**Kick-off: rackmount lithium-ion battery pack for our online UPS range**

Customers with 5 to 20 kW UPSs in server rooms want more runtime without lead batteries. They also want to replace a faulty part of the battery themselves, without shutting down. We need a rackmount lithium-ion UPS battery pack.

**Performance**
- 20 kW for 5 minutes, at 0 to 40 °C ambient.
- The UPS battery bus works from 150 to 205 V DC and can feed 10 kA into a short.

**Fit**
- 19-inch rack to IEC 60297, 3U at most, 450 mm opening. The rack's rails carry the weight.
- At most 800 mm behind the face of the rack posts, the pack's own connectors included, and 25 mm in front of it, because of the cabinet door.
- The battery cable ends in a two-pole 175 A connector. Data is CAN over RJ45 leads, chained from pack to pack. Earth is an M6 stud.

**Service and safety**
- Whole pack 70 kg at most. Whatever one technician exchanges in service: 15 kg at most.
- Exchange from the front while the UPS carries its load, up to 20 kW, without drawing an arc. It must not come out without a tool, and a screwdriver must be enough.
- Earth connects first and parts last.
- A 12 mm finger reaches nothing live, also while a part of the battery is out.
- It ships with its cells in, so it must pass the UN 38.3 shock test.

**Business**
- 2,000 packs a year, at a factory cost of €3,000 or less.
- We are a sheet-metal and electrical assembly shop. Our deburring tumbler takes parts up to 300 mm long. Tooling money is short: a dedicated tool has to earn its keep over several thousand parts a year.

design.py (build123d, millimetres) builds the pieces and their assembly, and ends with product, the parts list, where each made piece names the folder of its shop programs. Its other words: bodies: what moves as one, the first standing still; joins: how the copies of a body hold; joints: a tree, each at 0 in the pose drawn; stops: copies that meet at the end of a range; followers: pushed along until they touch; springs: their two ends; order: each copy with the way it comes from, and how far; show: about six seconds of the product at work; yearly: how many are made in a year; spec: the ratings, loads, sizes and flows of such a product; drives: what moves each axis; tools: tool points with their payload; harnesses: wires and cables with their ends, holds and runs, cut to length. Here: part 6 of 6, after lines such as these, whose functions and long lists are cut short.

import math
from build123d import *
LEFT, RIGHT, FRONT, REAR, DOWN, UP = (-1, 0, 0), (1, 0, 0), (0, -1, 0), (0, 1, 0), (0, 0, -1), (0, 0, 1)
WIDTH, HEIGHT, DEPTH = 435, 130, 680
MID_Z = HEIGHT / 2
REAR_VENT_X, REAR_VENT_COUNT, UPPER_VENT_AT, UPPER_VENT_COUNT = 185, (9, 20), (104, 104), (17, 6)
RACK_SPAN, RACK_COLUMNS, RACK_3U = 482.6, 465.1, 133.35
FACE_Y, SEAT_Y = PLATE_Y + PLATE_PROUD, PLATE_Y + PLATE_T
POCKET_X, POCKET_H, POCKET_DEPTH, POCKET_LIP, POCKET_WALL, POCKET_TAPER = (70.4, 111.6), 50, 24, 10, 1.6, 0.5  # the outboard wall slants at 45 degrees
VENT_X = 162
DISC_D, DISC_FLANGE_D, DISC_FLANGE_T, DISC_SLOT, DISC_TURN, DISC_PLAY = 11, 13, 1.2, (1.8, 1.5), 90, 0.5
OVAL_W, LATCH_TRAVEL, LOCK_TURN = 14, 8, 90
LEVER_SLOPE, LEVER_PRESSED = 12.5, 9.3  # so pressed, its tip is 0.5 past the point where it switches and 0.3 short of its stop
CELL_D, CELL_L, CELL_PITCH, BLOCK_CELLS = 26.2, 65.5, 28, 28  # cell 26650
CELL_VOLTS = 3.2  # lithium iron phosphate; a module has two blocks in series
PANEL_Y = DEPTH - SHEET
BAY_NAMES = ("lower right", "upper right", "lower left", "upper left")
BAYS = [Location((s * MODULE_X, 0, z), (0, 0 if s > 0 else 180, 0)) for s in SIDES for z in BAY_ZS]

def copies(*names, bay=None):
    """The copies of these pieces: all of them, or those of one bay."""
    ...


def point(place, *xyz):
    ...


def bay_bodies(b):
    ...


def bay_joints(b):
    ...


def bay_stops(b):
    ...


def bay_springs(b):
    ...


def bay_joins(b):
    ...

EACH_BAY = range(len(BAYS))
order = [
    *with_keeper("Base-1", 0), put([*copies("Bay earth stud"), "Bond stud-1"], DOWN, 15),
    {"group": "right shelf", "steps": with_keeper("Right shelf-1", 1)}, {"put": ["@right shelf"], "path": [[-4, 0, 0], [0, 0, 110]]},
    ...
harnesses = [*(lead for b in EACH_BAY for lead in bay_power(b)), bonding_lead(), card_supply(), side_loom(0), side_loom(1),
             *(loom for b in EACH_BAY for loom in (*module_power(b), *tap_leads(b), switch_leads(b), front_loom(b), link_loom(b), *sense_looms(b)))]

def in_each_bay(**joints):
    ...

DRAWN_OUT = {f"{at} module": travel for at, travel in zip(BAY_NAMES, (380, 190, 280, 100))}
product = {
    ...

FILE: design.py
    "bodies": {"frame": ["Base-1"], **{name: body for b in EACH_BAY for name, body in bay_bodies(b).items()}},
    # Pressed studs, nuts and standoffs are self-clinching, and hold by the sheet that flows into their grooves
    "joins": [*([name, "Base-1", "press"] for name in (*copies("Bay earth stud"), "Bond stud-1")),
              *([name, "Rear panel-1", "press"] for name in ("Earth stud-1", "Bond stud-2")),
              *([name, "Bulkhead-1", "press"] for name in copies("Fan stud")),
              *([name, f"Bus bar-{k % 2 + 1}", "press"] for k, name in enumerate(copies("Bar lug nut"))),
              *([*pair, "crimp"] for pair in zip(copies("Tap fuse"), copies("Tap lug"))),
              *([name, "Card plate-1", "press"] for name in copies("Card standoff")),
              *([name, "Communication board-1", "solder"] for name in copies("Data jack")),
              *(join for b in EACH_BAY for join in bay_joins(b))],
    "joints": [joint for b in EACH_BAY for joint in bay_joints(b)],
    "stops": [stop for b in EACH_BAY for stop in bay_stops(b)],
    "followers": [{"joint": f"{at} switch lever", "between": copies("Latch switch lever", "Switch adjuster", bay=b), "toward": 1} for b, at in enumerate(BAY_NAMES)],
    "springs": [spring for b in EACH_BAY for spring in bay_springs(b)],
    # Hub motors of 4.6 W at 6800 rpm
    "drives": [{"joint": f"{at} fan", "by": copies("Fan frame", "Fan rotor", bay=b), "rated": 0.003, "peak": 0.006, "speed": 40800, "brake": False}
               for b, at in enumerate(BAY_NAMES)],
    "tools": [],
    "harnesses": harnesses,
    "order": order,
    "show": [{"move": in_each_bay(switch=DISC_TURN, lock=LOCK_TURN), "seconds": 0.7},
             {"move": in_each_bay(latch=LATCH_TRAVEL), "seconds": 0.4},
             {"move": DRAWN_OUT, "seconds": 1.7},
             {"move": in_each_bay(module=0), "seconds": 1.7},
             {"move": in_each_bay(latch=0), "seconds": 0.3},
             {"move": in_each_bay(switch=0, lock=0), "seconds": 0.7},
             {"move": in_each_bay(fan=1440), "seconds": 0.6, "steady": True}],
    "spec": {
        "size": [RACK_SPAN, None, HEIGHT],
        "grams": 59000,  # an estimate: a frame of 19 kg and four modules of 10 kg
        "volts": round(2 * BLOCK_CELLS * CELL_VOLTS, 1), "amps": 117, "hz": 0, "ka": 10, "watts": 20000, "watts_lost": 1200, "cooling": "AF", "ip": "IP20",
        "mates": [["Right ear-1", "rack 19"], ["Earth stud-1", "stud M6"], ["Cell-1", "cell 26650"],
                  ["Terminal holder-1", "cell holder 26650"], ["Link holder-1", "cell holder 26650"],
                  ["Fuse cap-1", "fuse 14x51"], ["Fuse clip-1", "holder 14x51"]],
        "work": [{"drive": "lower right latch", "by": "finger", "out": "lower right switch lever", "travel": LEVER_PRESSED, "newtons": 9}],
        "loads": [{"on": "Bezel-1", "newtons": 100, "way": list(FRONT), "at": point(BAYS[0], POCKET_X[0] - POCKET_WALL / 2, FACE_Y + POCKET_LIP, 0)}],  # a module drawn by its lip
        "flows": [{"of": "air", "in": point(BAYS[0], VENT_X + 30, 10, 0), "out": [REAR_VENT_X, PANEL_Y - 10, MID_Z], "bore": 3}],
        "swap": {"pull": list(FRONT), "grip": "Bezel-1", "release": "lower right latch", "live": True, "tools": True},
    },
}
